**Molecular beam epitaxy system for 3 in wafers**

**Who and why**
- University and industrial laboratories that grow compound semiconductor films, about one atomic layer a second, in ultra-high vacuum.
- Venting the growth chamber costs them a week or more of baking, so daily work must never require it.

**What it must do**
- Take wafers of 76.2 x 0.38 mm (SEMI M1), at least three at a loading. Touch only the outer 2.5 mm of the growing face.
- Heat the wafer to 900 °C and turn it endlessly at up to 50 rpm.
- Evaporate at least five materials, at up to 1,250 °C, with room for one more source.
- Refill the most used source without venting the growth chamber.
- Keep film thickness even within 3% across the wafer.
- Show the surface by grazing electron diffraction during growth.
- Reach 2e-10 mbar after a bake at 180 °C.

**Room and handling**
- At most 4.2 m long, 1.1 m deep and 2.2 m high at any setting; at most 900 kg.
- Rolls in as modules no longer than 2.5 m.
- One operator; no daily hand action above 80 N.

**Site and interfaces**
- 230 V, 16 A for the machine itself; air at 6 bar; water at 20 °C, 3 bar, 5 l/min; dry nitrogen.
- Liquid nitrogen: at most 20 l/h.
- Source and pump controllers stand in a separate rack.
- Free ports on the growth chamber for the customer's instruments, to ISO 3669: one each with flanges of 203, 152 and 114 mm.
- If the mains fails while air is on, the main pumps are shut off and no valve closes on a wafer in transit.

**Volume and supply**
- 12 systems a year.
- We are a vacuum equipment maker with machining, sheet metal, welding, cleaning and assembly. Outside firms supply castings, forgings, mouldings, ceramics, coatings, electronics and standard vacuum units.

**Design reasoning**

The growth chamber must stay shut for months, yet wafers and one source have to go in and out. Everything that moves inside must do so through a wall, a bellows or a gate. I start at the wafer and work outward.

**The wafer, face down over the beams**

Melts need crucibles that open upward, so the beams rise and the wafer hangs face down. Flakes then fall away from it. The molybdenum holder has a 73 mm opening under a 76.8 mm pocket. A centred wafer rests on its outer 1.6 mm, and one pushed fully aside on 1.9 mm.

The ledge is 1 mm thick. A diffraction beam rising at 2° to the wafer's centre is 1.27 mm below the face at the ledge's edge (36.5 x tan 2°), so it clears.

The heater stands still above the turning holder. A black 86 mm face at 900 °C radiates about 620 W (5.67e-8 x 1173⁴ x 0.0058 m²). I choose a slotted graphite disc of about 2.4 ohms, which takes 960 W at 48 V.

For the spin I compare a bellows-sealed wobble drive with a magnet coupling. At 50 rpm the bellows would flex 24,000 times in eight hours. The coupling works through a plain closed can, so it wins. Lift is only 102 mm and slow, and there a welded bellows is right. Vacuum pulls it with about 300 N on its 61 mm mean diameter. With the weight it carries that makes about 420 N, and a 750 N screw drive holds it.

**Sources, and where their heat goes**

Five fixed cells and one retractable cell aim at the wafer's centre, with a seventh port blanked for later. The fixed cells lean 39° from the vertical, and their mouths lie 197 mm from the wafer. Each has a boron nitride crucible in a tantalum furnace. Its filament of about 2.4 ohms gives 600 W at 38 V.

I allow 1.5 kW of stray heat from the cells. If liquid nitrogen took it, 34 l/h would boil off (1.5 kW over 161 kJ/l), against the 20 allowed. So I split the cooling. A water-cooled copper panel surrounds the cells, and a nitrogen shroud encloses mouths, shutters and beams. At 4 l/min the water warms by 5 K.

A water leak into this vacuum would be the worst failure. The water therefore runs in one seamless stainless pipe, brazed into the panel's foot, with both ends in air. The panel has 40 µm of nickel, because gallium attacks copper.

The shroud is 424 mm outside. A 457 x 5 mm shell leaves 11.5 mm round it. Cold steel shrinks about 0.3%, or 0.6 mm at the nitrogen pipes, so each riser stands on a small bellows and three thin straps carry the shroud from the lid.

**Refilling behind a shut gate**

A larger crucible only postpones the vent. Instead the sixth cell is 550 mm long and rides on a motor slide with 340 mm of stroke. Drawn back, its mouth lies 15.7 mm behind the gate's plate. The operator shuts the gate, vents only the small volume behind it, unbolts the cell and clamps it in the slide's foot plate. The empty carriage then runs forward and strips the bellows off the cell.

**A metre of reach by hand**

Loading straight from a lock into the growth chamber would be shorter, but leaves one gate between a freshly loaded lock and the film. The 4.2 m allows a buffer and a cassette column with their own ion pump, between two gates. A cassette with shelves for four holders comes down from the lock above.

The rod must travel 1,045 mm. With a bellows, even a small one of 46 mm outside and 26 mm bore would pull 103 N, above the 80 N limit. I use a magnet carriage on a closed tube. It costs length, since the tube must house nearly all of the drawn-back rod.

Each holder has a collar for stage and shelf, and a rim for the fork, with 7 mm between them for a 4 mm blade. The fork's flared recess centres a holder that is up to 2.5 mm off. I expect the run-out rod to droop by 6 mm, and 2 mm more under a holder. The port aligner is set 0.3° up to meet this, and the stage sinks to suit.

The lock's door holds itself on two torque hinges of 4.5 N m. Its weight asks 5.4 N m; without the recess in its top it would ask about 8.5, too close to the hinges' 9. Opening takes 14.4 N m over 268 mm, or 54 N.

**Two frames and twelve machines a year**

On one frame the machine would exceed the 2.5 m module limit, so I part the machine at the transfer gate. The modules are about 2.1 and 2.0 m long. Each frame is welded mostly from 50 x 50 x 3 mm steel tube, on four 250 kg castors and four levelling feet.

Twelve a year does not pay for dies, so shapes come from stock:
- The 304L shell is rolled and seam welded, and the head is spun. Port holes are bored on five axes afterwards, so that forming can't shift their aim.
- Port tubes are sawn, and most are coped to the wall. Flanges are turned, with the knife edge cut last.
- Shutter blades and plain panels are laser-cut flat, and folded where needed; louvred panels are punched.
- Crucibles are deposited on a mandrel, which asks for a plain taper.

I buy pumps, gates, gauges, viewports, motors, feedthroughs and bearings. The pump gates have one coil and shut when it drops. The transfer, lock and source gates have two, and move only on a pulse, so a power cut leaves them where they are.

**Order of assembly**

The growth frame comes first, then the welded chamber, the source panel, and the lid with its shroud. Slide, cells, shutter drives and manipulator follow. Shutter blades go in through the large spare port. Then come instruments, pump gates and pumps. The transfer module is built on its own frame, rolled up and bolted to the transfer gate. Wiring and hoses follow, and the side panels close the cabinets.

**Check against the brief**

- Wafers at a loading: met, three. The cassette has four shelves, and the machine comes with four holders, each with its backing plate and clip, so that three can be loaded while a fourth is on the stage. With two holders it would be only one.
- Wafer size: missed at the upper limit. SEMI M1 allows 76.2 ± 0.63 mm, and a wafer of 76.83 mm won't enter the 76.8 mm pocket, which must be bored wider.
- Contact with the wafer: met, 1.9 mm at worst of the 2.5 mm allowed.
- 900 °C wafer and 1,250 °C sources: power is provided; to be tested.
- Spin: 60 rpm by the drive's rating; to be tested.
- Sources: met, six where five are asked, and one spare port. That port has no shutter port beside it, and the 18 power and 16 thermocouple poles to the rack are all taken, so a seventh cell must bring its own shutter and leads.
- Refilling without venting: met in layout; the sequence is to be tested.
- Evenness: I estimate 1 to 2%; to be tested.
- Diffraction: the beam's path is clear; the image is to be tested.
- Pressure: 3 m² of baked steel at 1e-12 mbar l/s per cm² gives 3e-8 mbar l/s. With some 500 l/s left after the duct, that is 6e-11 mbar. To be tested.
- Bake: a 2.5 kW blower against an estimated 2.2 kW loss at 200 °C; to be tested. The slide's motor is an ordinary one and must be kept out of the heat.
- Size: met, 3,805 x 963 mm before cable bends, and 1,978 mm high with the lift at its top, within 4,200 x 1,100 x 2,200 mm.
- Modules: met, about 2.1 and 2.0 m against 2.5 m.
- Mass: estimated at 700 kg; to be weighed.
- Hand force: door 54 N; rod about 60 N to break away, to be tested.
- Mains: met, 12.6 A of 16 A (blower 10.9, drives 1.3, controls 0.4).
- Water: flow met, 4 of 5 l/min; the pressure drop through pipe, hoses and manifold is to be worked out against the 3 bar.
- Air and dry nitrogen: met; the drives are rated for the 6 bar supplied, and the lock's vent has a gas inlet.
- Liquid nitrogen: estimated at 15 l/h; to be tested.
- Free ports: met, one of each size; shroud and source panel cover an estimated 12% of the largest one's bore.
- Mains failure: met by the valve logic; to be tested. If air fails too, nothing drives the pump gates shut; they still need an air reservoir.

Some weak spots stay open. The large spare port is also the hand hole, so an instrument there must come off before blades are changed. The lid can't lift until the shutter shafts and pushers that pass through the shroud are out. The buyer has yet to be asked about both. Nothing ties the two frames together, so their levelling decides the load on the transfer gate's flanges. Before release I must work out that load, bake included, and add a tie between the frames.

design.py (build123d, millimetres) builds the pieces and their assembly, and ends with product, the parts list, where each made piece names the folder of its shop programs. Its other words: bodies: what moves as one, the first standing still; joins: how the copies of a body hold; joints: a tree, each at 0 in the pose drawn; stops: copies that meet at the end of a range; couples: gears, screws, belts and cables; springs: their two ends; order: each copy with the way it comes from, and how far; show: about six seconds of the product at work; yearly: how many are made in a year; spec: the ratings, loads, sizes and flows of such a product; drives: what moves each axis; tools: tool points with their payload; harnesses: wires and cables with their ends, holds and runs, cut to length. Part 1 of 9:

FILE: design.py
"""Molecular beam epitaxy system for 3 in wafers.

The origin lies on the floor under the growth chamber's axis. Azimuths count from +x, the way to the load lock.
"""
from collections import defaultdict, namedtuple
from contextlib import contextmanager
from functools import cache
from math import acos, atan2, cos, degrees, hypot, radians, sin, sqrt, tan

from build123d import *


def aim(origin, azimuth, elevation=0):
    """A frame whose z points along the azimuth and elevation; x is level and y rises."""
    a, e = radians(azimuth), radians(elevation)
    return Plane(origin, (-sin(a), cos(a), 0), (cos(e) * cos(a), cos(e) * sin(a), sin(e))).location


def up(z):
    return Pos(0, 0, z)


def polar(radius, azimuth):
    return radius * cos(radians(azimuth)), radius * sin(radians(azimuth))


HERE, FLIP = Location(), Rot(180, 0, 0)
ALONG_X, ALONG_Y, UPRIGHT, ACROSS = Rot(0, 90, 0), Rot(-90, 0, 0), Rot(0, -90, 0), Rot(0, 0, 90)
CUT = Mode.SUBTRACT

# ---------------------------------------------------------------- sizes: knife-edge (CF) flanges, ISO 3669
Flange = namedtuple("Flange", "outside thick bolts thread hole circle recess knife gasket_bore")
CF = {40: Flange(70, 12.7, 6, 6, 6.7, 58.7, 48.3, 41.9, 37),
      63: Flange(114, 17.5, 8, 8, 8.4, 92.2, 82.5, 77.2, 63.7),
      100: Flange(152, 20, 16, 8, 8.4, 130.3, 120.6, 115.3, 101.8),
      160: Flange(203, 22, 20, 8, 8.4, 181, 171.4, 166.1, 152.6),
      200: Flange(254, 24.5, 24, 8, 8.4, 231.8, 222.2, 216.9, 203.4)}
KNIFE_TIP, KNIFE_FLOOR, KNIFE_SLOPE = 0.65, 1.2, 20
GASKET_T, GASKET_PLAY, KNIFE_BITE = 2.0, 0.15, 0.25
GAP = round(GASKET_T - 2 * (KNIFE_TIP + KNIFE_BITE), 2)  # between two faces whose knife edges have squeezed the gasket by a quarter
LEAK_GROOVE_W, LEAK_GROOVE_DEPTH, FLANGE_CHAMFER = 2, 0.6, 0.8
SOCKET = 6  # a tube ends this far behind its flange's face
WELD_PLAY, BRAZE_PLAY = 0.2, 0.1
Tube = namedtuple("Tube", "d wall")
TUBE = {40: Tube(38, 1.5), 63: Tube(70, 2), 100: Tube(104, 2), 160: Tube(159, 3), 200: Tube(203, 3)}
LINE_TUBE = Tube(127, 2.5)
WINDOW = {40: (36, 3), 63: (66, 5), 100: (96, 6), 160: (146, 10)}  # glass: diameter, thickness
# A pane is fused into a thin Kovar sleeve that grows as it does, 5e-6 a kelvin. Only the sleeve's far end is welded to a lip of the flange:
# the 6 to 10 of free wall between them take up the steel's growth in a bake, 0.04 to 0.16 on the radius.
WINDOW_SLEEVE_T, WINDOW_ROOM, WINDOW_LIP = 0.3, 1, 1.5  # the room round the pane, and the lip's height
FINE_PITCH, VENT_D, BUSH_VENT = 1, 1.3, 1.5
PITCH = {2.5: 0.45, 3: 0.5, 4: 0.7, 5: 0.8, 6: 1, 8: 1.25, 10: 1.5, 12: 1.75, 16: 2}

# ---------------------------------------------------------------- sizes: frames and panels
BOX, BOX_WALL, BOX_R = 50, 3, 4  # screws are tapped into the wall, where an M5 strips at 3.8 kN; without rivet nuts
WELD_VENT = 4  # lets the air out of a tube that is welded shut
FRAME_Y = 388
RAIL_Y, CROSS_LENGTH = FRAME_Y - BOX / 2, 2 * (FRAME_Y - BOX)
SILL_Z = 120
DECK_Z = SILL_Z + BOX
GROWTH_X0, GROWTH_X1, LOW_TOP = -903, 465, 528
HOOP_X, HOOP_TOP = -130, 683
LOCK_X0, BENCH_X0, LOCK_X1, HIGH_TOP = 540, 735, 1473, 742
WIDE_RAIL = 80
TRESTLE_X, TRESTLE_Y, TRESTLE_TOP = 785, 205, 992
FOOT_AT, CORNER_PLATE_T, STEM_THREAD = (16, 16), 15, 16  # from a frame's inside corner: along the sill, and across
CASTOR_AT = {"Cabinet corner plate": (152, 66), "Deck corner plate": (110, 72)}
GROWTH_TRAILS, LOCK_TRAILS = (65, 180), (345, 165)  # the ways the wheels trail, at each end of a frame
CASTOR_H, WHEEL_D, CASTOR_TRAIL = 130, 100, 35
PANEL_T, TOP_T, DECK_T = 1.5, 2, 3
HOOK_W, HOOK_H, HOOK_NOTCH = BOX + 0.5, 9, (30, 2)  # a side panel hooks round the sill, between the cross rails
TOP_Y, SKIRT, LOW_TOP_X0, HIGH_TOP_X1 = 410, 26, -930, 1530
LOW_PANEL_X, HIGH_PANEL_X = (-880, -150), (774, 1450)
LOW_SCREWS_X, HIGH_SCREWS_X, DECK_SCREWS_X, STEP_SCREWS_X = (-785, -245), (830, 1394), (-60, 340), (640,)
LOW_SCREW_Z, HIGH_SCREW_Z, SCREW_OFFSET, END_SCREWS_Y, TOP_SCREWS_Y = 440, 665, 13, (-250, 250), (-165, 165)
END_FLANGE, LOW_STRIP_X, HIGH_STRIP_X = 25, (-148, -112), (735, 772)
LOUVRE, LOUVRE_PITCH, LOUVRE_ROWS = (64, 10, 5), 20, 5  # length, width, height
SIDE_LOUVRES_X, SIDE_LOUVRES_Z = (-760, -677, -353, -270), 204
END_LOUVRES_Y, END_LOUVRES_Z = (-200, -120, 120, 200), 380
VENT_X, VENT_SLOTS, VENT_PITCH, VENT_SLOT = -417, (11, 3), (16, 112), (96, 6)
ISLAND_AT, MANIFOLD_AT, SERVICE_SCREWS = (-205, 310), (60, 270), 60  # y and z on the end panel
HOSE_WINDOW = (80, 24, 6)
BLANKET_SCREWS_Y = (-250, 250)
SLAB_T, SLAB_GAP, ANCHOR_D, ANCHOR_FLANGE = 25, 2, 20, (45, 0.4)  # lagging under the floor of the bake-out tent
FAN, FAN_AT, FAN_HOLES = (120, 25), (160, 417.5), [(-52.5, -52.5), (52.5, 52.5)]  # side and depth; y and z behind the end louvres

# ---------------------------------------------------------------- sizes: growth chamber
WAFER_Z, LINE_Z, DUCT_Z = 1167, 1150, 1263
FOCUS = (0, 0, WAFER_Z)
SHELL, SHELL_Z0, SHELL_Z1 = Tube(457, 5), 822, 1415
HEAD_R, SEAM_AZIMUTH, REAR = 600, 108, 68
HEAD_CENTRE = SHELL_Z0 + sqrt(HEAD_R ** 2 - (SHELL.d / 2) ** 2)
LID_D, LID_T, LID_Z, RIM_Z, RIM_T = 560, 32, 1426, 1394, 31.5
LID_TOP, LID_PORT_REACH = LID_Z + LID_T, 64
LID_BOLTS, LID_CIRCLE, WIRE_SEAL_D, WIRE_SEAL_T = 24, 515, 474, 1.5
LEG_R, LEG_D, LEG_AZIMUTHS, PAD_D, PAD_T, PAD_SCREWS = 192, 32, (0, 132, 228), 60, 10, 23
LEG_Z, LEG_FOOT_T = HOOP_TOP + PAD_T, 8
PUMP_GATE_X, BRANCH_X, BRANCH_GATE_Y, SUBLIMATOR_LENGTH = -804, -590, 215, 200
STRUT_D, STRUT_TONGUE, STRUT_EYE, PUMP_STRUT_Y, ROD_STRUT_Y = 16, 4, 18, 320, 252
STRUT_NOSE, STRUT_FLAT, STRUT_HOLE, STRUT_FOOT, STRUT_STUD = 10, 24, 8.5, (22, 28, 2.5), (6, 10)  # foot: diameter, height, height of its step
STRUT_SLOT = STRUT_HOLE + 4  # the lower eye takes up what the weldments stray

MAIN_SHUTTER_AT, FLUX_AT, SENSOR_AT, SIDE_SPARE_AT = (176, 1085), (324, 1085), (185, 1026), (274, 1118)  # level ports: azimuth, z
LARGE_SPARE_AZIMUTH, TURBO_REACH = 226, 175

# Liquid nitrogen shroud and water-cooled source panel. The shroud reaches down round the panel's rim, and so encloses mouths, shutters and beams.
SHROUD_INNER, SHROUD_OUTER, SHROUD_Z0, SHROUD_Z1, SHROUD_RING = Tube(388, 2), Tube(424, 2), 1001, 1397, 3
NITROGEN_R, NITROGEN_IN, NITROGEN_OUT, NITROGEN_PIPE, NITROGEN_TOP = 202, 92, 272, Tube(12, 1.5), 1686
NITROGEN_MOUTHS = [(*polar(NITROGEN_R, azimuth), NITROGEN_TOP - 3) for azimuth in (NITROGEN_IN, NITROGEN_OUT)]
DIP_Z, SHROUD_TOP = SHROUD_Z0 + 15, SHROUD_Z1 + SHROUD_RING
NITROGEN_BELLOWS, NITROGEN_FOLDS = (SHROUD_TOP, 1490), (NITROGEN_PIPE.d, 8.2)  # one under each riser, inside its jacket: ends; outside and bore
HANGER, HANGER_AZIMUTHS = (40, 120, 2), (20, 140, 260)
DUCT_SLEEVE = TUBE[160].d
SLEEVES = {DUCT_SLEEVE: [(180, DUCT_Z)], 100: [(242, WAFER_Z), (225, 1282)], 70: [SIDE_SPARE_AT, (FLUX_AT[0], FLUX_AT[1] + 10)],
           50: [(62, 1160), (208, 1162), (270, 1270), (330, 1240), MAIN_SHUTTER_AT, (SENSOR_AT[0], SENSOR_AT[1] + 4)]}  # azimuth, z
SLOT_SLEEVE, SLEEVE_WALL, SHAFT_SLEEVE, SHAFT_SLEEVE_PROUD, ARCH_GAP = (130, 50), 2, Tube(20, 1.5), 2, 144
PANEL_REACH, PANEL_THICK, PANEL_Z0, PANEL_Z1, PANEL_R = 240, 12, 984, 1000, 188
PANEL_LEG_R, PANEL_LEG_AZIMUTHS, PANEL_LEG_D, PANEL_LEG_HOLE = 181, (36, 144, 270), 10, 15
COIL_R, COIL_Z, COIL_LEG_R = 120, 938, 126  # the water pipe's loop in the panel's foot, and where it comes up to it
WATER_R, WATER_AZIMUTH, WATER_PIPE, WATER_SPREAD, WATER_END, WATER_STAGGER = 190, 320, Tube(8, 1), 6, 590, 40

# ---------------------------------------------------------------- sizes: sources
SOURCE_TILT, SOURCE_REACH = 39, 450
CELL_AZIMUTHS, SPARE_AZIMUTHS = (162, 198, 306, 18, 126), (54,)
CELL_LENGTH, FURNACE_LENGTH, FURNACE_D, CELL_POST_R = 253, 114, 40, 15.5  # 305 with its connector
WELL, WELL_REACH = Tube(50, 2.5), (205, 298)  # leads a furnace's heat into the water-cooled panel, and ends 8 behind the crucible's mouth
WELL_SCREEN, WELL_SCREEN_REACH, WELL_SCREEN_SLIT = Tube(50.6, 0.5), (178, 238), 1  # hides a mouth from its neighbours
FILAMENT_R, FILAMENT_D, FILAMENT_LEGS, SPACER_Z = 16.5, 0.7, 12, (14, 103)  # 2.4 ohms when hot: 600 W at 38 V
FOIL_T, INNER_SHIELD_D, SPACER_T, SPACER_BORE, BASE_T = 0.5, 38.4, 1, 28, 3
SHUTTER_ARM, SHUTTER_REACH, BLADE_REACH, BLADE_D, SHUTTER_SWING = 94, 380, 160, 40, 50
SWINGS = {a: SHUTTER_SWING if a % 180 < 90 else -SHUTTER_SWING for a in CELL_AZIMUTHS}  # the blades open away from the main shutter's path and the slide
SHUTTER_NECK, SHUTTER_CAN = 135, (62, 95)
SHUTTER_NOSE, SHUTTER_BORE, SHUTTER_SEAT, SHUTTER_SHAFT, SHUTTER_JOURNAL, SHUTTER_BUSH_LENGTH = 18, 16, 18, 8, 6, 8
SHUTTER_MAGNET, BLADE_T = (14, 5, 16), 1  # magnet: outside, bore, length
TONGUE_W, TONGUE_H, TONGUE_STUD = 4.5, 0.8, 7  # keys a blade on the end of its shaft, under a nut M4
PRESS_FIT, BEARING_PLAY, BUSH_GRIP = 0.01, 0.02, 0.06  # on the diameter: inner rings (k5), outer rings (H7), plastic bushes
RUNNING_PLAY = 0.25  # of a polyimide bush as made: the press takes 0.06 of it, and 200 C 0.07 to 0.1 more
SHUTTER_COLLAR, SHUTTER_DIMPLE = (28, 12), (5.1, 2)  # the drive's seat, and the hole in it that its set screw keys into
Flap = namedtuple("Flap", "roll reach offset behind blade screws")  # its shaft reaches in to the port's middle, offset from the axis, behind the flange's face
FLAPS = {"screen": Flap(0, 62, 35, 60, 126, 2), "side window": Flap(-90, 33, 0, 32, 58, 1), "pyrometer": Flap(180, 50, 0, 46, 94, 2)}  # shafts and blades
ROTARY_D, ROTARY_FLAT, FLAP_SCREW_PITCH = 16, 2, 30
SLIDE_AZIMUTH, SLIDE_TILT, SLIDE_STROKE = 342, 42.5, 340
SLIDE = aim(FOCUS, SLIDE_AZIMUTH, SLIDE_TILT - 90)
SLIDE_SHUTTER_ROLL, SLIDE_SHUTTER_REACH, SLIDE_SHUTTER_SWING = -59, 352, 40
SLIDE_GATE, SLIDE_HEAD, SLIDE_BELLOWS, SLIDE_CARRIAGE, SLIDE_FACE, SLIDE_END = 510, 610, (638, 1075), 1045, 1089, 1125  # from the wafer
SLIDE_RAIL, SLIDE_RAIL_START, SLIDE_SCREW_Y = (120, 80, 6), 562, -97
SLIDE_RODS, SLIDE_PLATE_W, SLIDE_PLATE_T = ((-76, 15), (76, 15)), 196, 16
SLIDE_PLATE_SIDE, SLIDE_PLATE_TOP_W, SLIDE_FOOT_TOP = (-10, 36), 100, 68
SLIDE_GUARD_SKIRT, SLIDE_GUARD_SCREW_Y, FINGER_GAP = -40, 2, 25  # the gap to the carriage, ISO 13854
LONG_CELL_LENGTH, PUMP_OUT_REACH, PUMP_OUT_D, HOSE_BRACKET_REACH = 550, 590, 12, 788
# To refill the drawn-back cell behind its shut gate, it is unbolted, slid 36 back and clamped by its flange in the foot plate. The empty carriage
# then runs forward and strips the bellows off it. After 180 more, with its flange 150 over the floor, it lifts out through the foot plate's slot.
CELL_SEAT, CELL_SLOT, CELL_CLAMP_AZIMUTH, CELL_CLAMP_TAP = CF[63].outside + 0.3, FURNACE_D + 4, 56, 13
SLIDE_SPIGOT, BELLOWS_RECESS = (78, 3), 74  # the bellows reaches through the carriage into its flange

# ---------------------------------------------------------------- sizes: manipulator
LIFT = (-36, 66)
BASE_Z, LIFT_PLATE_Z, LIFT_PLATE_T, LIFT_BELLOWS = LID_TOP + GAP, 1505, 15, (1524, 1588)
CARRIAGE_Z, CARRIAGE_T, TRAVEL_FACE_Z = 1595, 27, 1646
LIFT_POST, LIFT_POST_D, LIFT_POST_TOP = (137, -30), 30, 1760
LIFT_SCREW, LIFT_SCREW_TOP, STOP_ROD = (138, 32), 1800, (48, 50)
HEAD_Z, SPIN_MOTOR_Z, GUARD_Z, CAN_TOP, GUARD_TOP = TRAVEL_FACE_Z + GAP, 1675, 1755, 1850, 1905
SPIN_BEARING, SPIN_BEARINGS_Z, HUB_Z, SPINDLE = (37, 25, 7), (1660, 1744), 1228, Tube(28, 5)  # bearing 6805: outside, bore, width
MAIN_BEARING = (42, 25, 9)  # bearing 6905, the lower one
STEADY_BEARING, STEADY_Z, STEADY_PLAY = (32, 20, 7), 1217, 0.04  # bearing 6804 between heater cup and stage hub
LIFT_SCREW_SLOT = 50, 11  # length and width, in plate and carriage: with the lift down on its stop and the nut run out, motor and screw drop 2 and leave toward +x
WAVE_GAP, SPINDLE_NUT_T, RETAINER_THREAD, RETAINER_T, SPANNER_SLOT = 2, 8, 45, 9, 4
NECK_D, NECK_SCREWS = 72, [polar(48, a) for a in (0, 90, 270)]
STAGE_D, SEAT_T, STAGE_BOSS, STAGE_BOSS_H, STAGE_POSTS = 140, 2, 10, 6, [polar(62, a) for a in (90, 180, 270)]
WAFER_D, WAFER_T, POCKET_D = 76.2, 0.38, 76.8  # SEMI M1, 3 in
HOLDER_D, HOLDER_COLLAR, HOLDER_RIM, HOLDER_H, HOLDER_PLAY, LEDGE = 86, 92, 96, 12, 1, 1
HOLDER_BORE, BACKING_Z, BACKING_T, CLIP_WIRE, CLIP_GROOVE = 81, 2, 1.5, 1.2, (81.8, 1.2)  # groove: diameter, width
STAGE_Z = WAFER_Z - LEDGE  # flush with the holder, so that the electron beam reaches the wafer at 2 degrees
ELEMENT_Z, INSULATOR_Z, SHIELDS_Z, CUP_Z, TERMINAL_X, CUP_SCREW_Y = 1188, 1190, (1196, 1203), 1210, 38, 30
ELEMENT_D, ELEMENT_T, ELEMENT_SLOTS, ELEMENT_PITCH, ELEMENT_SLOT = 90, 1.5, 13, 5, 2  # 2.4 ohms: 960 W at 48 V
HEATER_D, CUP_T, HEATER_STEM, HEATER_LEAD_D, HEATER_LEAD_X, HEATER_LEAD_TAP = 100, 4, Tube(16, 2), 4, 3, 8
STRAP_T, STRAP_W, HEATER_POST_D, HEATER_POST_HEAD = 0.2, 12, 7, (11, 1.5)
STRAP_Z = SHIELDS_Z[0] + HEATER_POST_HEAD[1]
HANDOVER = -18  # the lift at which the empty fork passes between the holder's collar and rim
# Run out, the rod droops by 6. Its aligner is set 0.3 degrees up, which puts the fork on the line at the stage; a holder lowers it by 2 more,
# and passes over the stage at a lift of -27. The rod is drawn straight and level

# ---------------------------------------------------------------- sizes: gates, transfer line and load lock
Gate = namedtuple("Gate", "length width thick top stroke ribs cylinder")
GATE = {200: Gate(80, 232, 30, 402, 212, (205, 282), (92, 68, 154)),  # cylinder: width, depth, length
        160: Gate(70, 190, 26, 350, 168, (178, 265), (72, 72, 158)),
        63: Gate(70, 96, 35, 190, 80, (), (56, 56, 155))}
GATE_NECK, GATE_OFFSET, TRANSFER_PILOT_SWIVEL = 25, {200: 45, 160: 0, 63: 0}, -40  # the cylinders of the large gates stand off centre
GATE_RIB, BONNET_H = 11, 24
GATE_PISTON, PISTON_T, GATE_STEM, GATE_PLAY = {200: (70, 20), 160: (40, 40), 63: (34, 34)}, 8, 12, 0.1  # 720, 690 and 480 N at 6 bar
TRANSFER_GATE_X, BUFFER_X, COLUMN_X, ION_PUMP_X, LINE_END_X, LOCK_GATE_Z = 490, 669, 940, 1145, 1260, 1313
BUFFER_Z0, BUFFER_Z1, COLUMN_Z0, ION_PUMP_Z, CAP_T = 1060, 1385, 920, 905, 6
COLUMN_Z1, LOCK_Z0 = LOCK_GATE_Z - GATE[160].length / 2 - GAP, LOCK_GATE_Z + GATE[160].length / 2 + GAP
LOCK_GATE_AZIMUTH = 14
DOOR_D, DOOR_T, DOOR_Z, DOOR_RIM_T, DOOR_EAR, DOOR_SWING, DOOR_RING = 230, 22, 1612, 35, 134, 135, (170, 5)
SPOOL_LENGTH, SADDLE_SCREWS, SADDLE_T = 120, 65, 20
ROD_STROKE, ROD_SIDE, ROD_X, ROD_TUBE_X = 1045, 16, (1129, 2470), (1165, 2476)
ROD_FLANGE_X = LINE_END_X + GAP + CF[160].thick
# The port aligner tilts the rod's tube by 1 degree, 22 at the stage, each way, and moves the end of its stroke by 4 each way
ALIGNER_BELLOWS, ALIGNER_GAP, ALIGNER_TRAVEL, ALIGNER_PLATE, ALIGNER_STUD = (62, 46), 24, 4, (112, 12), (60, 12)  # stud: length, and how far it is screwed in
ALIGNER_STUDS = [polar(44, a) for a in (90, 210, 330)]
MAGNET_LENGTH, MAGNET_D, INDEX_DROP, MARKERS_X, ROD_BUSH_LENGTH = 70, 80, 76, (1404, 2042, 2275), 30
ELEVATOR_STROKE, ELEVATOR_BELLOWS, ELEVATOR_FOOT_Z, ELEVATOR_D = 470, (300, 888), 240, 154
ELEVATOR_RODS, ELEVATOR_SCREW, ELEVATOR_CARRIAGE_Z = ((0, -48), (0, 48)), (42, 0), 270
ELEVATOR_FLANGE_T, ELEVATOR_TAP, ELEVATOR_SHAFT_TAP, ELEVATOR_BUSH = 28, 7, 20, (34, 16)  # bush: outside, length
ELEVATOR_TOP, ELEVATOR_GUARD, PLATFORM_T = COLUMN_Z0 - GAP - ELEVATOR_FLANGE_T, Tube(165, 2), 11
# With both halves of its guard off and the blanket unhooked, the elevator's foot swings out of the cabinet's front, and its flange sinks through the hatch
HATCH, HATCH_LAP, GUARD_SEAM, GUARD_SCREWS = (212, 280, 20), (12, 24), 1, [(-80, 153), (80, 153)]
CASSETTE_Z, CASSETTE_H, CASSETTE_POST_D, SHELVES, SHELF_PITCH, FIRST_SHELF = 985, 116, 6, 4, 22, 20
CASSETTE_T, KEY, KEY_R, KEY_LEAD, KEY_TAPER = 4, (20, 40), 5, 5, 30  # the key of the lock's seat finds the cassette's window
# The cassette goes in one way round only: its flat must pass a guide in the lock's mouth, and key and pins stand off centre
CASSETTE_FLAT, CASSETTE_GUIDE_X, CASSETTE_GUIDE_Z, CASSETTE_GUIDE_T, KEY_OFFSET = 52, 55, 1590, 3, 8
PLATFORM_H, PLATFORM_W, PLATFORM_GAP, PLATFORM_WALL = 46, 24, 36, 8  # it straddles that seat
CASSETTE_PINS, PIN_D, PIN_TIP, HANDLE_H, HANDLE_BEND_R = ((-40, 0), (36, 0)), 6, 5, 27, 10
GUIDE_D, BUSHING_D, BUSHING_LENGTH, LONG_BUSHING_LENGTH = 20, 32, 42, 80  # flanged ball bushings LMK20 and LMK20L, slid into H7 bores
BUSHING_FLANGE, BUSHING_CIRCLE, BUSHING_SINK = (42, 8), 43, 5.1
SPLINE_NUT_D, SPLINE_NUT_LENGTH, SPLINE_NUT_SEAT = 45, 70, 45.02
MOTOR_SIDE, MOTOR_HOLES, MOTOR_PILOT, MOTOR_SEAT, NUT_THREAD, NUT_PITCH = 56, 47.14, 38.1, 38.2, 22, 1.5  # NEMA 23
PUSH_STROKE, FLUX_STROKE, PUSH_ROD, FLUX_ROD, LATCH_ROD = 130, 150, 88, 26, 65  # strokes, and how far the rods stand in when drawn back
FLUX_STALK, FLUX_HEAD, FLUX_RISE = (5, 81, 39), (20, 36), 34  # the gauge's cranked stalk: diameter, run, rise; its head: diameter, length
POPPET, VALVE_LIFT, VALVE_STEM = (18, 4), 6, 8  # hand valves: a poppet on a spindle M8x1
LAMP_D, LAMP_REACH = 28, 58
SOCKET_PLATE, SOCKET_PLATE_AT = (172, 154, 2), (BUFFER_X + 12, -TUBE[160].d / 2, LINE_Z + 72)
GAS_INLET_RISE, GAS_INLET_LENGTH, VENT_PIPE, VENT_BEND_R, VENT_LEAD = 20, 100, Tube(6, 1), 18, 26
GAS_INLET = aim((695, SOCKET_PLATE_AT[1] - SOCKET_PLATE[2] - GAS_INLET_RISE, 1194), 0, 28)
LINE_VALVE = aim((ION_PUMP_X, 0, 1012), 270) * up(TUBE[100].d / 2 - 2.5)

SWITCH_D, SWITCH_LENGTH, SHORT_SWITCH_LENGTH, SWITCH_GAP, LOCK_NUT_T = 8, 70, 26, 1, 4  # proximity switches M8x1
LIFT_SWITCH, SLIDE_SWITCH_Y, ELEVATOR_SWITCH, DOOR_SWITCH, ROD_SWITCH = (97, 53), -80, (-42, 0), polar(104, 60), (0, -31)

# ---------------------------------------------------------------- sizes: control gear
TRAY_X, TRAY_Y, TRAY_DEPTH, TRAY_T, GEAR_Z, EARTHS_AT = (-840, -270), 240, 125, 2, 360, ((-800, 205), (-385, 230))
MAINS_TIES, CONTROL_TIES = [(-800, 250), (-700, 250), (-620, 250)], [(-590, 455), (-525, 455), (-435, 455)]
MOTOR_TIES, HEATER_TIE = [(-400, 265), (-285, 265)], (-285, 230)
TRAY_TIES = [*MAINS_TIES, *CONTROL_TIES, *MOTOR_TIES, HEATER_TIE]
DIN_X, DIN_LENGTH, DIN_W, DIN_H = -830, 400, 35, 7.5  # EN 60715
RAIL_GEAR = {"Isolator": (36, 85, 70), "Mains terminals": (64, 60, 45), "Control supply": (40, 90, 90), "Drive supply": (60, 110, 100),
             "Bake relay": (22, 90, 90), "Drive contactor": (45, 70, 75), "Stepper drive": (100, 110, 70)}  # width, height, depth
INLET, SOCKET_H, SOCKETS_Y, INLET_X = (32, 25), 24, 295, -620
RACK_SOCKETS = {"Signal socket": (-535, (50, 18)), "Thermocouple socket": (-440, (68, 22)), "Power socket": (-345, (76, 30))}  # x and size: no plug fits another's socket
BOARD, BOARD_X, BOARD_HOLE, STANDOFF = (130, 130, 2), -350, 3.2, 10
STOP_AT, STOP_THREAD, BLOWER = (-250, 640), 22, (200, 350, 100)  # the stop button's y and z on the end panel; the blower's width, length and height
DECK_WAY = (50, 60, (LEG_R + 52, 20))  # opening for two cells' leads behind the chamber's post
WATER_WAY, RISER_GAP = (36, (LEG_R - 52, -44)), 26  # the low top stops short of the rear post, where the cables rise
TROUGH, TROUGH_Y, TROUGH_PITCH, LANES = (130, 30), 12, 100, {"Water": -48, "Heaters": -16, "Motors and switches": 16, "Air": 48}
STRIP, STRIP_T, STRIP_TIES, STRIP_LANE, TIE_SLOT = (42, 300, 8), 1, range(20, 300, 65), 10, (8, 2.5)
TIE_LUG = (40, 40, 2)

# ---------------------------------------------------------------- sizes: ports
Vessel = namedtuple("Vessel", "axis bore")
VESSELS = {"shell": Vessel(up(WAFER_Z), SHELL.d - 2 * SHELL.wall),
           "duct": Vessel(up(DUCT_Z) * ALONG_X, TUBE[200].d - 2 * TUBE[200].wall),
           **{name: Vessel(up(LINE_Z) * ALONG_X, LINE_TUBE.d - 2 * LINE_TUBE.wall) for name in ("transfer", "link", "rod")},
           **{name: Vessel(Pos(x, 0, LINE_Z), TUBE[160].d - 2 * TUBE[160].wall) for name, x in (("buffer", BUFFER_X), ("column", COLUMN_X), ("lock", COLUMN_X))}}


class Port(namedtuple("Port", "size vessel root reach narrow", defaults=[None])):
    """A tube through a vessel's wall, from a root inside it to a flange face at reach."""
    face = property(lambda self: self.root * up(self.reach))
    tube = property(lambda self: self.narrow or TUBE[self.size])


def source_axis(azimuth):
    return aim(FOCUS, azimuth, SOURCE_TILT - 90)


def level_axis(azimuth, z):
    return aim((0, 0, z), azimuth)


def to_gate(size, distance):
    return distance - GATE[size].length / 2 - GAP


PORTS = {
    "duct": Port(200, "shell", aim((0, 0, DUCT_Z), 180), to_gate(200, -PUMP_GATE_X)),
    "transfer": Port(160, "shell", aim((0, 0, LINE_Z), 0), to_gate(160, TRANSFER_GATE_X), LINE_TUBE),
    "screen": Port(160, "shell", aim(FOCUS, 242), 385),
    "large spare": Port(160, "shell", aim((0, 0, 1120), LARGE_SPARE_AZIMUTH, -28), 415),  # also the hand hole, through which blades and main shutter are changed
    "upper spare": Port(100, "shell", aim((0, 0, 1218), 225, 18), 325),
    "side spare": Port(63, "shell", level_axis(*SIDE_SPARE_AT), 268),
    "side window": Port(63, "shell", aim(FOCUS, 330, 20), 322),
    "top window": Port(40, "shell", aim(FOCUS, 270, 27), 315),
    "long window": Port(40, "shell", aim((0, 0, 1160), 208), 540),
    "analyser": Port(40, "shell", aim((-100, -111, 1230), 188), 302),
    "gun": Port(40, "shell", aim(FOCUS, 62, -2), 290),
    "roughing": Port(40, "shell", aim((0, 0, 1230), 35, 25), 345),
    "main shutter": Port(40, "shell", level_axis(*MAIN_SHUTTER_AT), 275),
    "flux": Port(40, "shell", level_axis(*FLUX_AT), 275),
    "chamber gauge": Port(40, "shell", aim((0, 0, 1120), 146), 275),
    "sensor": Port(40, "shell", level_axis(*SENSOR_AT), 275),
    **{f"source {a}": Port(63, "shell", source_axis(a), SOURCE_REACH) for a in CELL_AZIMUTHS + SPARE_AZIMUTHS},
    **{f"shutter {a}": Port(40, "shell", source_axis(a) * Pos(0, SHUTTER_ARM), SHUTTER_REACH) for a in CELL_AZIMUTHS},
    "slide": Port(63, "shell", SLIDE, to_gate(63, SLIDE_GATE)),
    "slide shutter": Port(40, "shell", SLIDE * Rot(0, 0, SLIDE_SHUTTER_ROLL) * Pos(0, SHUTTER_ARM), SLIDE_SHUTTER_REACH),
    "pyrometer": Port(100, "head", aim((0, 0, SHELL_Z0), 0, -90), 116),
    "water": Port(40, "head", aim((*polar(WATER_R, WATER_AZIMUTH), 840), WATER_AZIMUTH, -90), 115),
    "branch": Port(200, "duct", aim((BRANCH_X, 0, DUCT_Z), 90), to_gate(200, BRANCH_GATE_Y), TUBE[160]),
    "duct gauge": Port(40, "duct", aim((-586, 0, DUCT_Z), 270, 90), 122),
    "duct valve": Port(40, "duct", aim((-445, 0, DUCT_Z), 270, 38), 122),
    "transfer spare": Port(40, "transfer", aim((352, 0, LINE_Z), 270, 30), 135),
    "lid valve": Port(40, "lid", aim((*polar(165, 215), LID_Z), 160, 90), LID_PORT_REACH),
    "lid thermocouple": Port(40, "lid", aim((*polar(200, 322), LID_Z), 160, 90), LID_PORT_REACH),
    "buffer inlet": Port(160, "buffer", aim((BUFFER_X, 0, LINE_Z), 180), to_gate(160, BUFFER_X - TRANSFER_GATE_X), LINE_TUBE),
    "buffer gauge": Port(63, "cap", aim((BUFFER_X - 8, 35, BUFFER_Z0 + 50), 283, -53), 225),
    "cassette window": Port(40, "column", aim((COLUMN_X, 0, 1098), 262, 41), 285),  # rooted low, so that the gate's bolts go in
    "fork window": Port(63, "column", aim((COLUMN_X, 0, LINE_Z), 90), TURBO_REACH),  # looks level at the fork as it takes a holder; its tube is the turbopump's
    "rod": Port(160, "column", aim((COLUMN_X, 0, LINE_Z), 0), LINE_END_X - COLUMN_X, LINE_TUBE),
    "front spare": Port(160, "rod", aim((1075, 0, LINE_Z), 270), 108, TUBE[100]),
    "ion pump": Port(100, "rod", aim((ION_PUMP_X, 0, LINE_Z), 270, -90), LINE_Z - ION_PUMP_Z),
    "turbo": Port(63, "lock", aim((COLUMN_X, 0, 1485), 0), TURBO_REACH),
    "lock gauge": Port(40, "lock", aim((COLUMN_X, 0, 1468), 185), 135),
    "lock vent": Port(40, "lock", aim((COLUMN_X, 0, 1447), 285), 135),
    "lock roughing": Port(40, "lock", aim((COLUMN_X, 0, 1552), 140), 135),
    "latch": Port(40, "lock", aim((COLUMN_X, 0, 1434), 90), 235),
    "lamp": Port(40, "lock", aim((COLUMN_X, 0, 1475), 46), 135),
}
LINE = aim((0, 0, LINE_Z), 0)

# ---------------------------------------------------------------- materials and the list of pieces
PIECES = {}
VACUUM_STEEL, STAINLESS = ("stainless steel 304L", "polished stainless steel"), ("stainless steel 304", "stainless steel")
BELLOWS_STEEL, SHAFT_STEEL = ("stainless steel 316L", "stainless steel"), ("hardened shaft steel", "steel")
FRAME_STEEL, BLUE_SHEET = ("mild steel S235", "#36373c paint"), ("steel DC01", "#0b78be paint")
FRAME_SHEET = (BLUE_SHEET[0], FRAME_STEEL[1])
ALUMINIUM, BLACK_ALUMINIUM = ("aluminium 6061-T6", "aluminium"), ("aluminium 6061-T6", "#26252a anodised aluminium")
TANTALUM, MOLYBDENUM, PLATED_COPPER = ("tantalum", "steel"), ("molybdenum", "steel"), ("copper OFHC", "nickel")
FIBRE_BOARD = ("ceramic fibre board", "white ceramic")
PBN, POLYIMIDE = ("ceramic PBN", "white ceramic"), ("polyimide", "#8a5a1e plastic")
BRIGHT, BLACK, KOVAR = "polished stainless steel", "#1d1c20 paint", "nickel alloy Kovar"


def made(name, stock, **more):
    """Lists the piece that the function below it builds, as made in the shop."""
    PIECES[name] = {"folder": name.lower().replace(" ", "_"), "material": stock[0], "finish": stock[1], **more}
    return cache


def bought(name, sold_as, finish=None, grams=None, **more):
    """Lists the piece that the function below it builds, as bought."""
    PIECES[name] = {"bought": sold_as, **({"finish": finish} if finish else {}), **({"grams": grams} if grams else {}), **more}
    return cache


def point(place, x=0, y=0, z=0):
    return [round(v, 4) for v in (place * Pos(x, y, z)).position]


def heading(place, way=(0, 0, 1)):
    return [round(v, 7) for v in (place * Pos(*way)).position - place.position]


def thread(d, z0, z1, male=False, pitch=None, at=HERE):
    return {"male": male, "d": d, "pitch": pitch or PITCH[d], "from": point(at, z=z0), "to": point(at, z=z1)}


# ---------------------------------------------------------------- features, each applied to the part that is being built
def turn(*profile, at=HERE, mode=Mode.ADD):
    """Revolves an outline of (radius, z) about the z of the frame."""
    with BuildSketch(Plane(at * Rot(90, 0, 0))) as outline:
        Polygon(*profile, align=None)
    revolve(outline.sketch, Axis(at.position, Plane(at).z_dir), mode=mode)


def disc(d, z0, z1, bore=0, on=((0, 0),), at=HERE, mode=Mode.ADD):
    """A round or a ring from z0 to z1, on each of the points."""
    with BuildSketch(Plane(at * up(z0))) as outline:
        with Locations(*on):
            Circle(d / 2)
            if bore:
                Circle(bore / 2, mode=CUT)
    extrude(outline.sketch, z1 - z0, mode=mode)


def drill(d, z0, z1, on=((0, 0),), at=HERE):
    disc(d, z0, z1, on=on, at=at, mode=CUT)


def round_socket(d, length, mouth):
    """A circular connector's shell and insert, with the gap for the plug between them."""
    disc(d, -length, 0, at=mouth)
    disc(d - 2, 3 - length, 0, 2 * d // 3, at=mouth, mode=CUT)


def pipe(tube, z0, z1, at=HERE):
    disc(tube.d, z0, z1, tube.d - 2 * tube.wall, at=at)


def block(width, depth, z0, z1, r=0, on=((0, 0),), at=HERE, mode=Mode.ADD):
    """A rectangle with corners of radius r, from z0 to z1, on each of the points."""
    with BuildSketch(Plane(at * up(z0))) as outline:
        with Locations(*on):
            RectangleRounded(width, depth, r) if r else Rectangle(width, depth)
    extrude(outline.sketch, z1 - z0, mode=mode)


def prism(corners, z0, z1, r=0, at=HERE, mode=Mode.ADD):
    with BuildSketch(Plane(at * up(z0))) as outline:
        Polygon(*corners, align=None)
        if r:
            fillet(outline.vertices(), r)
    extrude(outline.sketch, z1 - z0, dir=Plane(at).z_dir, mode=mode)


def hexagon(flats, z0, z1, on=((0, 0),), at=HERE, mode=Mode.ADD):
    with BuildSketch(Plane(at * up(z0))) as outline:
        with Locations(*on):
            RegularPolygon(flats / 2, 6, major_radius=False)
    extrude(outline.sketch, z1 - z0, mode=mode)


def run(path, d, bore=0):
    """Sweeps a round or a ring along a path."""
    with BuildSketch(Plane(path @ 0, z_dir=path % 0)) as section:
        Circle(d / 2)
        if bore:
            Circle(bore / 2, mode=CUT)
    sweep(section.sketch, path)


def ring_of(count, circle):
    """Places on a circle, straddling the x axis."""
    return [polar(circle / 2, (k + 0.5) * 360 / count) for k in range(count)]


def corners_of(width, depth):
    return [(i * width / 2, j * depth / 2) for i in (-1, 1) for j in (-1, 1)]


def row_of(count, pitch):
    return [(pitch * (k - (count - 1) / 2), 0) for k in range(count)]


def stud(d, length, pitch=None):
    """Outline of a thread from its chamfered tip at z = -length to the relief at its shoulder, z = 0."""
    pitch = pitch or PITCH[d]
    r, depth, relief = d / 2, round(0.7 * pitch, 1), round(4 * pitch) / 2
    return (r - depth, -length), (r, depth - length), (r, -relief), (r - depth, -relief), (r - depth, 0)


def upended(profile, z):
    """The same outline at the far end of a piece, with its shoulder at z."""
    return [(r, z - height) for r, height in profile[::-1]]


def shifted(profile, z):
    return [(r, z + height) for r, height in profile]


def keyed_end(d, z):
    """A tongue and a stud M4 on the end of a shaft whose shoulder lies at z and looks down."""
    turn((0, z), (0, z - TONGUE_H - TONGUE_STUD), *shifted(stud(4, TONGUE_STUD), z - TONGUE_H), (d / 2, z - TONGUE_H), (d / 2, z))
    block(d, d, z - TONGUE_H, z, on=[(side * (d + TONGUE_W) / 2, 0) for side in (-1, 1)], mode=CUT)


def keyed_thread(z):
    return thread(4, z - TONGUE_H, z - TONGUE_H - TONGUE_STUD, True)


def keyhole_size(d):
    return TONGUE_W + 0.1, d + 0.2, 0.5


def keyhole(d, z0, z1):
    width, length, corner = keyhole_size(d)
    block(width, length, z0, z1, corner, mode=CUT)


def eared(outline, r):
    """Rounds the inside corners of a sketch."""
    face = outline.sketch.face()
    return fillet([v for v in outline.vertices() if sum(face.is_inside((v.X + x, v.Y + y, face.center().Z)) for x, y in ring_of(12, 0.4)) > 7], r)


def bolt_ring(size):
    return ring_of(CF[size].bolts, CF[size].circle)


def knife_profile(size):
    tip, wall = CF[size].knife / 2, CF[size].recess / 2
    foot = KNIFE_TIP + (wall - 0.4 - tip) * tan(radians(KNIFE_SLOPE))
    return (0, 0), (0, -KNIFE_FLOOR), (tip - 0.3, -KNIFE_FLOOR), (tip, -KNIFE_TIP), (wall - 0.4, -foot), (wall, 0.3 - foot), (wall, 0)


def knife_edge(size, at=HERE):
    """Sinks a CF recess with its knife edge into the face at z = 0 of the frame, which looks along +z."""
    turn(*knife_profile(size), at=at, mode=CUT)


def cf_disc(size, at=FLIP, tapped=False, thick=None):
    """A whole CF flange without a bore. As a cover, its face lies on z = 0 and its body above."""
    cf, edge = CF[size], FLANGE_CHAMFER
    r, t = cf.outside / 2, thick or cf.thick
    turn((0, 0), (0, -t), (r - edge, -t), (r, edge - t), (r, -edge), (r - edge, 0), at=at)
    knife_edge(size, at)
    block(cf.outside + 2, LEAK_GROOVE_W, -LEAK_GROOVE_DEPTH, 0, at=at, mode=CUT)
    drill(cf.thread if tapped else cf.hole, -t, 0, bolt_ring(size), at)


def port_holes(vessel, place):
    """Opens the wall of a piece that stands at place for each of the vessel's ports."""
    for port in PORTS.values():
        if port.vessel == vessel:
            drill(port.tube.d + WELD_PLAY, 0, port.reach, at=place.inverse() * port.root)


def cope(vessel, place):
    """Trims a tube that stands at place flush with the inside of the vessel."""
    home = place.inverse()
    if vessel == "head":
        with Locations(home * up(HEAD_CENTRE) * ALONG_X * Rot(0, 0, 180)):
            Sphere(HEAD_R - SHELL.wall, mode=CUT)
    elif vessel == "cap":
        drill(400, CAP_T, 200, at=home * Pos(BUFFER_X, 0, BUFFER_Z0))
    elif vessel != "lid":
        drill(VESSELS[vessel].bore, -1500, 1500, at=home * VESSELS[vessel].axis)


def plain_tube(tube, length):
    with BuildPart() as part:
        pipe(tube, 0, length)
    return part.part


def plain_ring(d, bore, thick):
    with BuildPart() as part:
        disc(d, 0, thick, bore)
    return part.part


# ---------------------------------------------------------------- standard parts
def hex_bolt(d, length):
    flats, head = {6: (10, 4), 8: (13, 5.3), 12: (18, 7.5)}[d]
    with BuildPart() as part:
        hexagon(flats, 0, head)
        disc(d, -length, 0)
    return part.part


def cap_screw(d, length):
    head, key = {2.5: (4.5, 2), 3: (5.5, 2.5), 4: (7, 3), 5: (8.5, 4), 6: (10, 5), 8: (13, 6)}[d]
    with BuildPart() as part:
        turn((0, -length), (d / 2, -length), (d / 2, 0), (head / 2, 0), (head / 2, d), (0, d))
        hexagon(key, 0.45 * d, d, mode=CUT)
    return part.part


@bought("Bolt M6x25", "ISO4017 M6x25", BRIGHT)
def make_bolt_m6x25():
    return hex_bolt(6, 25)


@bought("Bolt M8x12", "ISO4017 M8x12", BRIGHT)
def make_bolt_m8x12():
    return hex_bolt(8, 12)


@bought("Bolt M8x30", "ISO4017 M8x30", BRIGHT)
def make_bolt_m8x30():
    return hex_bolt(8, 30)


@bought("Bolt M8x35", "ISO4017 M8x35", BRIGHT)
def make_bolt_m8x35():
    return hex_bolt(8, 35)


@bought("Bolt M8x40", "ISO4017 M8x40", BRIGHT)
def make_bolt_m8x40():
    return hex_bolt(8, 40)


@bought("Bolt M12x55", "ISO4017 M12x55", BRIGHT)
def make_bolt_m12x55():
    return hex_bolt(12, 55)


@bought("Strap screw", "ISO4762 M2.5x6", "steel", material="molybdenum")
def make_strap_screw():
    return cap_screw(2.5, 6)


@bought("Screw M3x6", "ISO4762 M3x6", "stainless steel")
def make_screw_m3x6():
    return cap_screw(3, 6)


@bought("Screw M3x8", "ISO4762 M3x8", "steel", material="molybdenum")
def make_screw_m3x8():
    return cap_screw(3, 8)


@bought("Screw M3x20", "ISO4762 M3x20", "steel", material="molybdenum")
def make_screw_m3x20():
    return cap_screw(3, 20)


@bought("Screw M4x10", "ISO4762 M4x10", "stainless steel")
def make_screw_m4x10():
    return cap_screw(4, 10)


@bought("Screw M5x12", "ISO4762 M5x12", "stainless steel")
def make_screw_m5x12():
    return cap_screw(5, 12)


@bought("Screw M5x22", "ISO4762 M5x22", "stainless steel")
def make_screw_m5x22():
    return cap_screw(5, 22)


@bought("Screw M6x16", "ISO4762 M6x16", "stainless steel")
def make_screw_m6x16():
    return cap_screw(6, 16)


@bought("Screw M6x25", "ISO4762 M6x25", "stainless steel")
def make_screw_m6x25():
    return cap_screw(6, 25)


@bought("Screw M6x35", "ISO4762 M6x35", "stainless steel")
def make_screw_m6x35():
    return cap_screw(6, 35)


@bought("Screw M8x30", "ISO4762 M8x30", "stainless steel")
def make_screw_m8x30():
    return cap_screw(8, 30)


@bought("Panel screw", "ISO7380 M5x10", "stainless steel")
def make_panel_screw():
    with BuildPart() as part:
        turn((0, -10), (2.5, -10), (2.5, 0), (4.75, 0), (4.75, 0.4), (4.3, 1.1), (3.3, 2), (1.9, 2.75), (0, 2.75))
        hexagon(3, 1, 2.75, mode=CUT)
    return part.part


@bought("Set screw", "ISO4026 M5x8", "stainless steel")
def make_set_screw():
    with BuildPart() as part:
        turn((0, -8), (1.75, -8), (2.5, -7.25), (2.5, 0), (0, 0))
        hexagon(2.5, -2.5, 0, mode=CUT)
    return part.part


def hex_nut(d, collar=0):
    """A lock nut has a collar that grips the thread."""
    flats, thick = {4: (7, 3.2), 5: (8, 4.7), 6: (10, 5.2), 8: (13, 6.8)}[d]
    with BuildPart() as part:
        hexagon(flats, 0, thick)
        if collar:
            disc(flats - 0.5, thick, thick + collar)
        drill(d, 0, thick + collar)
    return part.part


@bought("Nut M4", "all-metal lock nut DIN 980 M4, stainless, silver-plated", "stainless steel", 1, threads=[thread(4, 0, 4.2)])
def make_nut_m4():
    return hex_nut(4, 1)


@bought("Nut M5", "ISO4032 M5", "stainless steel")
def make_nut_m5():
    return hex_nut(5)


TOOTHED_WASHER_T = 0.6


@bought("Toothed washer", "serrated lock washer DIN 6798 A 5.3, stainless", "stainless steel", 0.3)
def make_toothed_washer():
    with BuildPart() as part:
        disc(10, 0, TOOTHED_WASHER_T, 5.3)
        drill(1.5, 0, TOOTHED_WASHER_T, ring_of(10, 9.6))
    return part.part


@bought("Nut M6", "ISO4032 M6", "stainless steel")
def make_nut_m6():
    return hex_nut(6)


@bought("Nut M8", "ISO4032 M8", "stainless steel")
def make_nut_m8():
    return hex_nut(8)


@bought("Flange bolt", "hexagon flange bolt DIN 6921 M8 x 12", "stainless steel", 13, threads=[thread(8, 0, -12, True)])
def make_flange_bolt():
    with BuildPart() as part:
        turn((0, -12), (4, -12), (4, 0), (9, 0), (9, 1.2), (6, 2.4), (0, 2.4))
        hexagon(13, 0, 8.1)
    return part.part


@bought("Dowel", "ISO2338 8x50", "stainless steel")
def make_dowel():
    return plain_ring(8, 0, 50)


BUSHING_SCREWS = ring_of(4, BUSHING_CIRCLE)

def flanged_bushing(length):
    side, thick = BUSHING_FLANGE
    with BuildPart() as part:
        block(side, side, 0, thick, 5)
        disc(BUSHING_D - 0.01, 0, length)
        drill(GUIDE_D + 0.04, 0, length)
        drill(5.5, 0, thick, BUSHING_SCREWS)
        drill(9, 0, BUSHING_SINK, BUSHING_SCREWS)
    return part.part


def bushing_seats(places, thick):
    drill(BUSHING_D, 0, thick, places)
    for place in places:
        drill(5, 0, thick, BUSHING_SCREWS, Pos(*place))


@bought("Ball bushing 20", "flanged linear ball bushing LMKS20, stainless, bakeable, 20 x 32 x 42", "stainless steel", 150)
def make_ball_bushing_20():
    return flanged_bushing(BUSHING_LENGTH)


@bought("Long ball bushing", "flanged linear ball bushing LMKS20L, stainless, bakeable, 20 x 32 x 80, static moment 26 N m", "stainless steel", 230)
def make_long_ball_bushing():  # the vacuum's pull, off the screw's axis, loads each with 14 N m
    return flanged_bushing(LONG_BUSHING_LENGTH)


@bought("Shaft collar", "slit clamp collar 20 x 34 x 12 with its screw", "blackened steel", 55)
def make_shaft_collar():
    with BuildPart() as part:
        disc(34, 0, 12, GUIDE_D)
        block(1.5, 17, 0, 12, on=[(0, 9)], mode=CUT)
    return part.part


def switch(name, length, sold_as):
    return bought(name, f"inductive proximity switch M8x1 x {length} with lock nut, PNP, 24 V 0.3 W, {sold_as}", "stainless steel", length // 3,
                  threads=[switch_thread(0, 4 - length, True)])


def proximity_switch(length, nut):
    """The sensing face lies on z = 0 and looks up; the lock nut stands so far behind it."""
    with BuildPart() as part:
        turn((0, -length), (2.5, -length), (3.4, 4 - length), (SWITCH_D / 2, 4 - length), (SWITCH_D / 2, -0.6), (3.4, 0), (0, 0))
        hexagon(13, -nut - LOCK_NUT_T, -nut)
    return part.part


def switch_thread(z0, z1, male=False, at=HERE):
    return thread(SWITCH_D, z0, z1, male, FINE_PITCH, at)


@switch("Slide switch", SWITCH_LENGTH, "range 2, to 230 C")
def make_slide_switch():
    return proximity_switch(SWITCH_LENGTH, (SLIDE_RAIL[0] - CARRIAGE_TONGUE) / 2 - SWITCH_GAP)


@switch("Lift switch", SWITCH_LENGTH, "range 2 on aluminium, to 230 C")
def make_lift_switch():
    return proximity_switch(SWITCH_LENGTH, CARRIAGE_Z + LIFT[0] - SWITCH_GAP - LIFT_PLATE_Z - LIFT_PLATE_T - LOCK_NUT_T)


@switch("Elevator switch", SWITCH_LENGTH, "range 2 on aluminium, to 120 C")
def make_elevator_switch():
    return proximity_switch(SWITCH_LENGTH, ELEVATOR_CARRIAGE_Z - SWITCH_GAP - ELEVATOR_FOOT_Z)


@switch("Door switch", SWITCH_LENGTH, "flush, range 2, to 230 C")
def make_door_switch():
    return proximity_switch(SWITCH_LENGTH, DOOR_RIM_T - SWITCH_GAP)


@switch("Rod switch", SHORT_SWITCH_LENGTH, "range 2 on aluminium, to 120 C")
def make_rod_switch():
    return proximity_switch(SHORT_SWITCH_LENGTH, BRACKET_X + BRACKET_T - ROD_X[1] - SWITCH_GAP)


MOTOR_SCREWS = corners_of(MOTOR_HOLES, MOTOR_HOLES)
MOTOR_THREADS = [thread(5, 0, -9, at=Pos(*p)) for p in MOTOR_SCREWS]
MOTOR_SOCKET = Pos(0, MOTOR_SIDE / 2 + 10, -26) * ALONG_Y
NUT_THREADS = [thread(NUT_THREAD, 0, 20, True, NUT_PITCH)]


def stepper(length, screw):
    with BuildPart() as part:
        block(MOTOR_SIDE, MOTOR_SIDE, -10, 0, 4)
        block(MOTOR_SIDE - 1, MOTOR_SIDE - 1, 8 - length, -10, 12)
        block(MOTOR_SIDE, MOTOR_SIDE, -length, 8 - length, 10)
        disc(MOTOR_PILOT, 0, 1.6)
        round_socket(12, 12, MOTOR_SOCKET)
        drill(screw + 0.06, -35, 1.6)
        drill(30.2, -30.1, -11.9)
        drill(5, -9, 0, MOTOR_SCREWS)
    return part.part


def lead_screw(d, length):
    with BuildPart() as part:
        turn((0, -34), (d / 2, -34), (d / 2, length - 1), (d / 2 - 1, length), (0, length))
        disc(30, -30, -12)
    return part.part


def lead_nut(d):
    with BuildPart() as part:
        hexagon(27, -5, 0)
        disc(NUT_THREAD, 0, 20)
        drill(d + 0.1, -5, 20)
    return part.part


def motor_seat(place, thick):
    drill(MOTOR_SEAT, 0, thick, at=Pos(*place))
    drill(5.5, 0, thick, MOTOR_SCREWS, Pos(*place))


GUIDE_STUD = 14


def guide_rod(length):
    """An M12 stud below z = 0 and an M8 hole in the far end."""
    with BuildPart() as part:
        turn((0, -GUIDE_STUD), *stud(12, GUIDE_STUD), (GUIDE_D / 2, 0), (GUIDE_D / 2, length - 1), (GUIDE_D / 2 - 1, length), (0, length))
        drill(8, length - 22, length)
    return part.part


# ---------------------------------------------------------------- flanges, blanks, windows and gaskets
def weld_flange(size, tapped=True, tube=None):
    tube = tube or TUBE[size]
    with BuildPart() as part:
        cf_disc(size, HERE, tapped)
        drill(tube.d - 2 * tube.wall, -SOCKET, 0)
        drill(tube.d + WELD_PLAY, -CF[size].thick, -SOCKET)
    return part.part


def blank(size):
    with BuildPart() as part:
        cf_disc(size)
    return part.part


def window_seat(size):
    return CF[size].thick - WINDOW[size][1] - 1


def window_bores(size):
    """Of the lip that the sleeve is welded to, and of the room behind it."""
    return WINDOW[size][0] + 2 * WINDOW_SLEEVE_T + WELD_PLAY / 2, WINDOW[size][0] + 2 * WINDOW_ROOM


def window_flange(size):
    lip, room = window_bores(size)
    with BuildPart() as part:
        cf_disc(size)
        drill(lip, 0, CF[size].thick)
        drill(room, KNIFE_FLOOR + WINDOW_LIP, CF[size].thick)
    return part.part


def gasket(size):
    """As squeezed, with the knife edges' grooves."""
    bore, tip, r = CF[size].gasket_bore / 2, CF[size].knife / 2, (CF[size].recess - GASKET_PLAY) / 2
    face = (bore, 0), (tip - KNIFE_BITE, 0), (tip, KNIFE_BITE), (tip + KNIFE_BITE / tan(radians(KNIFE_SLOPE)), 0), (r, 0)
    with BuildPart() as part:
        turn(*face, *upended(face, GASKET_T))
    return part.part


def glass(size):
    return plain_ring(WINDOW[size][0], 0, WINDOW[size][1])


def window_sleeve(size):
    d, thick = WINDOW[size]
    return plain_ring(d + 2 * WINDOW_SLEEVE_T, d, window_seat(size) + thick - KNIFE_FLOOR)


def viewport(size, coat=""):
    return f"weld-in viewport, {coat}Kodial glass {WINDOW[size][0]} x {WINDOW[size][1]} sealed into a Kovar sleeve, bakeable to 350 C"


@made("CF40 flange", VACUUM_STEEL)
def make_cf40_flange():
    return weld_flange(40)


@made("CF63 flange", VACUUM_STEEL)
def make_cf63_flange():
    return weld_flange(63)


@made("CF100 flange", VACUUM_STEEL)
def make_cf100_flange():
    return weld_flange(100)


@made("CF160 flange", VACUUM_STEEL)
def make_cf160_flange():
    return weld_flange(160)


@made("CF63 through flange", VACUUM_STEEL)
def make_cf63_through_flange():
    return weld_flange(63, tapped=False)


@made("CF160 through flange", VACUUM_STEEL)
def make_cf160_through_flange():
    return weld_flange(160, tapped=False)


@made("CF200 through flange", VACUUM_STEEL)
def make_cf200_through_flange():
    return weld_flange(200, tapped=False)


@made("CF160 line flange", VACUUM_STEEL)
def make_cf160_line_flange():
    return weld_flange(160, tube=LINE_TUBE)


@made("CF160 reducing flange", VACUUM_STEEL)
def make_cf160_reducing_flange():
    return weld_flange(160, tube=TUBE[100])


@made("CF160 gate flange", VACUUM_STEEL)
def make_cf160_gate_flange():
    return weld_flange(160, tapped=False, tube=LINE_TUBE)


@made("CF200 branch flange", VACUUM_STEEL)
def make_cf200_branch_flange():
    return weld_flange(200, tapped=False, tube=TUBE[160])


@made("CF40 blank", VACUUM_STEEL)
def make_cf40_blank():
    return blank(40)


@made("CF63 blank", VACUUM_STEEL)
def make_cf63_blank():
    return blank(63)


@made("CF100 blank", VACUUM_STEEL)
def make_cf100_blank():
    return blank(100)


@made("CF160 blank", VACUUM_STEEL)
def make_cf160_blank():
    return blank(160)


@made("CF40 window flange", VACUUM_STEEL)
def make_cf40_window_flange():
    return window_flange(40)


@made("CF63 window flange", VACUUM_STEEL)
def make_cf63_window_flange():
    return window_flange(63)


@made("CF100 window flange", VACUUM_STEEL)
def make_cf100_window_flange():
    return window_flange(100)
